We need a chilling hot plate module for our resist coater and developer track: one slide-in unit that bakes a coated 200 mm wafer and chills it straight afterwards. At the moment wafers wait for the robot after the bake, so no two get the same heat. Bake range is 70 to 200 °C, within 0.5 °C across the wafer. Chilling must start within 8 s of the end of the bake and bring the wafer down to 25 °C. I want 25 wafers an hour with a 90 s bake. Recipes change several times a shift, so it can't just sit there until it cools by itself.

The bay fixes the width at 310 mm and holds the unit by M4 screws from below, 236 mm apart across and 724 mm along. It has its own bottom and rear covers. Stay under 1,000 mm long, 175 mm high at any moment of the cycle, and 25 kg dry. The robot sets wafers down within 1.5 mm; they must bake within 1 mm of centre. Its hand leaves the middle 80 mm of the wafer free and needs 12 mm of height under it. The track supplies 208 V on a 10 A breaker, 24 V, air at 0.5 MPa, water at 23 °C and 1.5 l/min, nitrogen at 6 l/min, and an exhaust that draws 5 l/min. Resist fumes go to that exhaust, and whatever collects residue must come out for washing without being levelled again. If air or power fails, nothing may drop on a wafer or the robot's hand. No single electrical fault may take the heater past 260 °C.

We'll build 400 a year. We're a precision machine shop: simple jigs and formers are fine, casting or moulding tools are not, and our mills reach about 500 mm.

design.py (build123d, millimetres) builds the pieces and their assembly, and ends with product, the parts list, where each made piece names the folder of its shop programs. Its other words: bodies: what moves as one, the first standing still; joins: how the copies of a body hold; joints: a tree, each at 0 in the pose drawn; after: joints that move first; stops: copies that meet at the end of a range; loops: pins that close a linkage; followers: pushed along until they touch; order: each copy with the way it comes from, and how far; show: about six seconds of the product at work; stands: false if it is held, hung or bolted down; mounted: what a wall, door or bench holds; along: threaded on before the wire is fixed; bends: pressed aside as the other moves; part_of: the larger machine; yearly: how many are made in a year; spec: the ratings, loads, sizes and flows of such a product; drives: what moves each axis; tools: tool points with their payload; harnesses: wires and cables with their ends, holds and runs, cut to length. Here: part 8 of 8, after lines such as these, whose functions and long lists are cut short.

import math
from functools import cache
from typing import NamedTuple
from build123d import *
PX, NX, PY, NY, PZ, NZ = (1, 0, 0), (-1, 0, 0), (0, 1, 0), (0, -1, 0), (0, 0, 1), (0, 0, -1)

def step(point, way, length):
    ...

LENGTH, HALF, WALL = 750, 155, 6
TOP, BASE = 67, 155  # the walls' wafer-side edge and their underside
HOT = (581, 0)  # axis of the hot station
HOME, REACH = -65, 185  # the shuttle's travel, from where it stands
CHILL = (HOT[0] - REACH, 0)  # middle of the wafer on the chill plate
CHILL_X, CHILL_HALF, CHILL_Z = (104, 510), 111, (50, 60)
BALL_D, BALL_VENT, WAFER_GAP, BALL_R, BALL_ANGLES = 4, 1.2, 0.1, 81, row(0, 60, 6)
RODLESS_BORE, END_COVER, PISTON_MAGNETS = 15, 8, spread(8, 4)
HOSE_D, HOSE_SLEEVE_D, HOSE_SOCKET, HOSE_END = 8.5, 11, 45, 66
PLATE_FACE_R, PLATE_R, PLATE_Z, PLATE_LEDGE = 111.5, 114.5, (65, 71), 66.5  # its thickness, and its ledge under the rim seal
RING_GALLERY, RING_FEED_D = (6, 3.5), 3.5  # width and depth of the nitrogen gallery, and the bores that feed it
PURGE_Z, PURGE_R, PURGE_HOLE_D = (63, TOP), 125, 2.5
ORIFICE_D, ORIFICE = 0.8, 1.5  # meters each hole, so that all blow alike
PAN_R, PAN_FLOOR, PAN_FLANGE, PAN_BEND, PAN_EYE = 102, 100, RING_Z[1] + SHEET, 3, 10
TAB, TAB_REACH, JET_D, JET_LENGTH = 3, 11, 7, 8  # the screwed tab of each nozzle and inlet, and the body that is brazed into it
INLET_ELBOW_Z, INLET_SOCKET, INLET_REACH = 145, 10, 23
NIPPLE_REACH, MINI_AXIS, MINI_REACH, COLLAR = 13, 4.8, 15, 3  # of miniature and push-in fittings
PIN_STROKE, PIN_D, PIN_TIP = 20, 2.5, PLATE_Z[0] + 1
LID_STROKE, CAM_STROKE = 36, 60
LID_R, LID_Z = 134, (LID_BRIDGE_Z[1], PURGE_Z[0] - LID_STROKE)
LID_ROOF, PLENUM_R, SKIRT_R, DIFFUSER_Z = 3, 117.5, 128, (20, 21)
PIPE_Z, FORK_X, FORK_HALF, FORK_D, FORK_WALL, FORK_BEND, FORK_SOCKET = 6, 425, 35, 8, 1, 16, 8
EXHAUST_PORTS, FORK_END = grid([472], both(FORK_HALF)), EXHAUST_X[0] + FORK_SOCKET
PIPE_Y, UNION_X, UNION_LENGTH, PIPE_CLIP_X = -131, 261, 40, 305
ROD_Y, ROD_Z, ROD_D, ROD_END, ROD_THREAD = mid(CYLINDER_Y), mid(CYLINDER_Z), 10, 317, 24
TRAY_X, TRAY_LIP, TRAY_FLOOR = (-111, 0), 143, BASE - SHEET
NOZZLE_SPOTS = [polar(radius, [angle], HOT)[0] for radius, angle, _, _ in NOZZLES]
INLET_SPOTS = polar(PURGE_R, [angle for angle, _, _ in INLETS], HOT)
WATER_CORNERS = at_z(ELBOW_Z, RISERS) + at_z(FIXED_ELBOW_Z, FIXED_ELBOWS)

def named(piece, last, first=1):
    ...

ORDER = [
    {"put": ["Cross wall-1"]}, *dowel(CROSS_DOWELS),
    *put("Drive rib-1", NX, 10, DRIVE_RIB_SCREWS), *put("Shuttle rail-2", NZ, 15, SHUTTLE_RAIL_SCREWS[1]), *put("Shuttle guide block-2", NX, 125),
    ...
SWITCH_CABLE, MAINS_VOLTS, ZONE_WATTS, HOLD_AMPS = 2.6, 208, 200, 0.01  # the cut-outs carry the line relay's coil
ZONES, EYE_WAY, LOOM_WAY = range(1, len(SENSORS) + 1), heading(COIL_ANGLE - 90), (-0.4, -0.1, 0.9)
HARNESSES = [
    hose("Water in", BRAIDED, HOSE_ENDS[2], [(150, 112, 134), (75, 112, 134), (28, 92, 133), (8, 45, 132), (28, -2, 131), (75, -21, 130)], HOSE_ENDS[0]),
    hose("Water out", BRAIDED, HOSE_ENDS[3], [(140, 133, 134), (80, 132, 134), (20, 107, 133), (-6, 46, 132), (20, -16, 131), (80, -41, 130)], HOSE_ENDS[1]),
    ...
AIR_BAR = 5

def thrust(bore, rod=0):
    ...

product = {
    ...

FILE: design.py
    "drives": [  # rated: the weaker stroke of each cylinder; in place of brakes, pilot checks in the speed controllers hold them if air or power fails
        {"joint": "shuttle", "by": ["Rodless cylinder tube-1", "Rodless cylinder slider-1"], "rated": thrust(RODLESS_BORE), "peak": thrust(RODLESS_BORE), "speed": 150, "brake": False},
        {"joint": "pins", "by": ["Pin cylinder-1", "Pin cylinder rod-1"], "rated": thrust(12, 6), "peak": thrust(12), "speed": 20, "brake": False},
        {"joint": "lid cam", "by": ["Lid cylinder-1", "Lid cylinder rod-1"], "rated": thrust(20, ROD_D), "peak": thrust(20), "speed": 50, "brake": False}],
    "tools": [{"on": "Chill plate-1", "at": (*CHILL, CHILL_Z[0]), "payload_kg": 0.055}, {"on": "Pin plate-1", "at": (*HOT, PIN_TIP), "payload_kg": 0.055}],
    "harnesses": HARNESSES,
    "order": ORDER,
    "show": [
        {"move": {"shuttle": HOME}, "seconds": 0.5}, {"move": {"pins": PIN_STROKE}, "seconds": 0.4}, {"move": {"pins": 0}, "seconds": 0.4},
        {"move": {"lid cam": CAM_STROKE}, "seconds": 1}, {"move": {"lid cam": 0}, "seconds": 1}, {"move": {"pins": PIN_STROKE}, "seconds": 0.6},
        {"move": {"shuttle": REACH}, "seconds": 1.5}, {"move": {"pins": 0}, "seconds": 0.6}, {"move": {"shuttle": 0}, "seconds": 1.2}],
    "spec": {
        "size": [LENGTH - TRAY_X[0], 2 * HALF, BASE],
        "grams": 20000,
        "wafer": 200, "range_c": [70, 200], "volts": MAINS_VOLTS, "watts": len(ZONES) * ZONE_WATTS, "bar": AIR_BAR,
        "mates": [["Hot plate-1", "wafer pocket 200", (*HOT, PLATE_Z[0] - WAFER_GAP), NZ], ["Chill plate-1", "wafer pocket 200", (*CHILL, CHILL_Z[0] - WAFER_GAP), NZ]],
        "hot": {"Heater foil-1": 215},
        "flows": [{"of": "water", "bar": 3, "in": step(WATER_CORNERS[0], NX, HOSE_END - 2), "out": step(WATER_CORNERS[1], NX, HOSE_END - 2), "bore": 4},
                  {"of": "nitrogen", "bar": 0.1, "in": (*INLET_SPOTS[0], INLET_ELBOW_Z), "out": (HOT[0] - PURGE_R, 0, TOP + RING_GALLERY[1] / 2), "bore": 1.8},
                  {"of": "nitrogen", "bar": 0.1, "in": (HOT[0] - PURGE_R, 0, TOP + RING_GALLERY[1] / 2), "out": (HOT[0] - PURGE_R, 0, PURGE_Z[0] + 1), "bore": ORIFICE_D},
                  {"of": "air", "bar": 3, "in": (*NOZZLE_SPOTS[0], PAN_FLOOR + TAB + MINI_AXIS), "out": (*NOZZLE_SPOTS[0], PAN_FLOOR - JET_LENGTH + 1), "bore": 1.8},
                  {"of": "air", "bar": 0.01, "in": (*EXHAUST_PORTS[0], LID_Z[0] + LID_ROOF - 1), "out": (UNION_X - 3, PIPE_Y, PIPE_Z), "bore": 3.5}],
        "wetted": ["Water tube-1", *named("Water elbow", 4), *named("Hose end", 4)],  # and the PTFE and PFA of the hoses
        "work": [{"drive": "lid cam", "by": "fluid", "out": "lid", "travel": LID_STROKE, "newtons": 70, "rated": thrust(20, ROD_D)}]}}  # pressing the lid on its seal and its stop
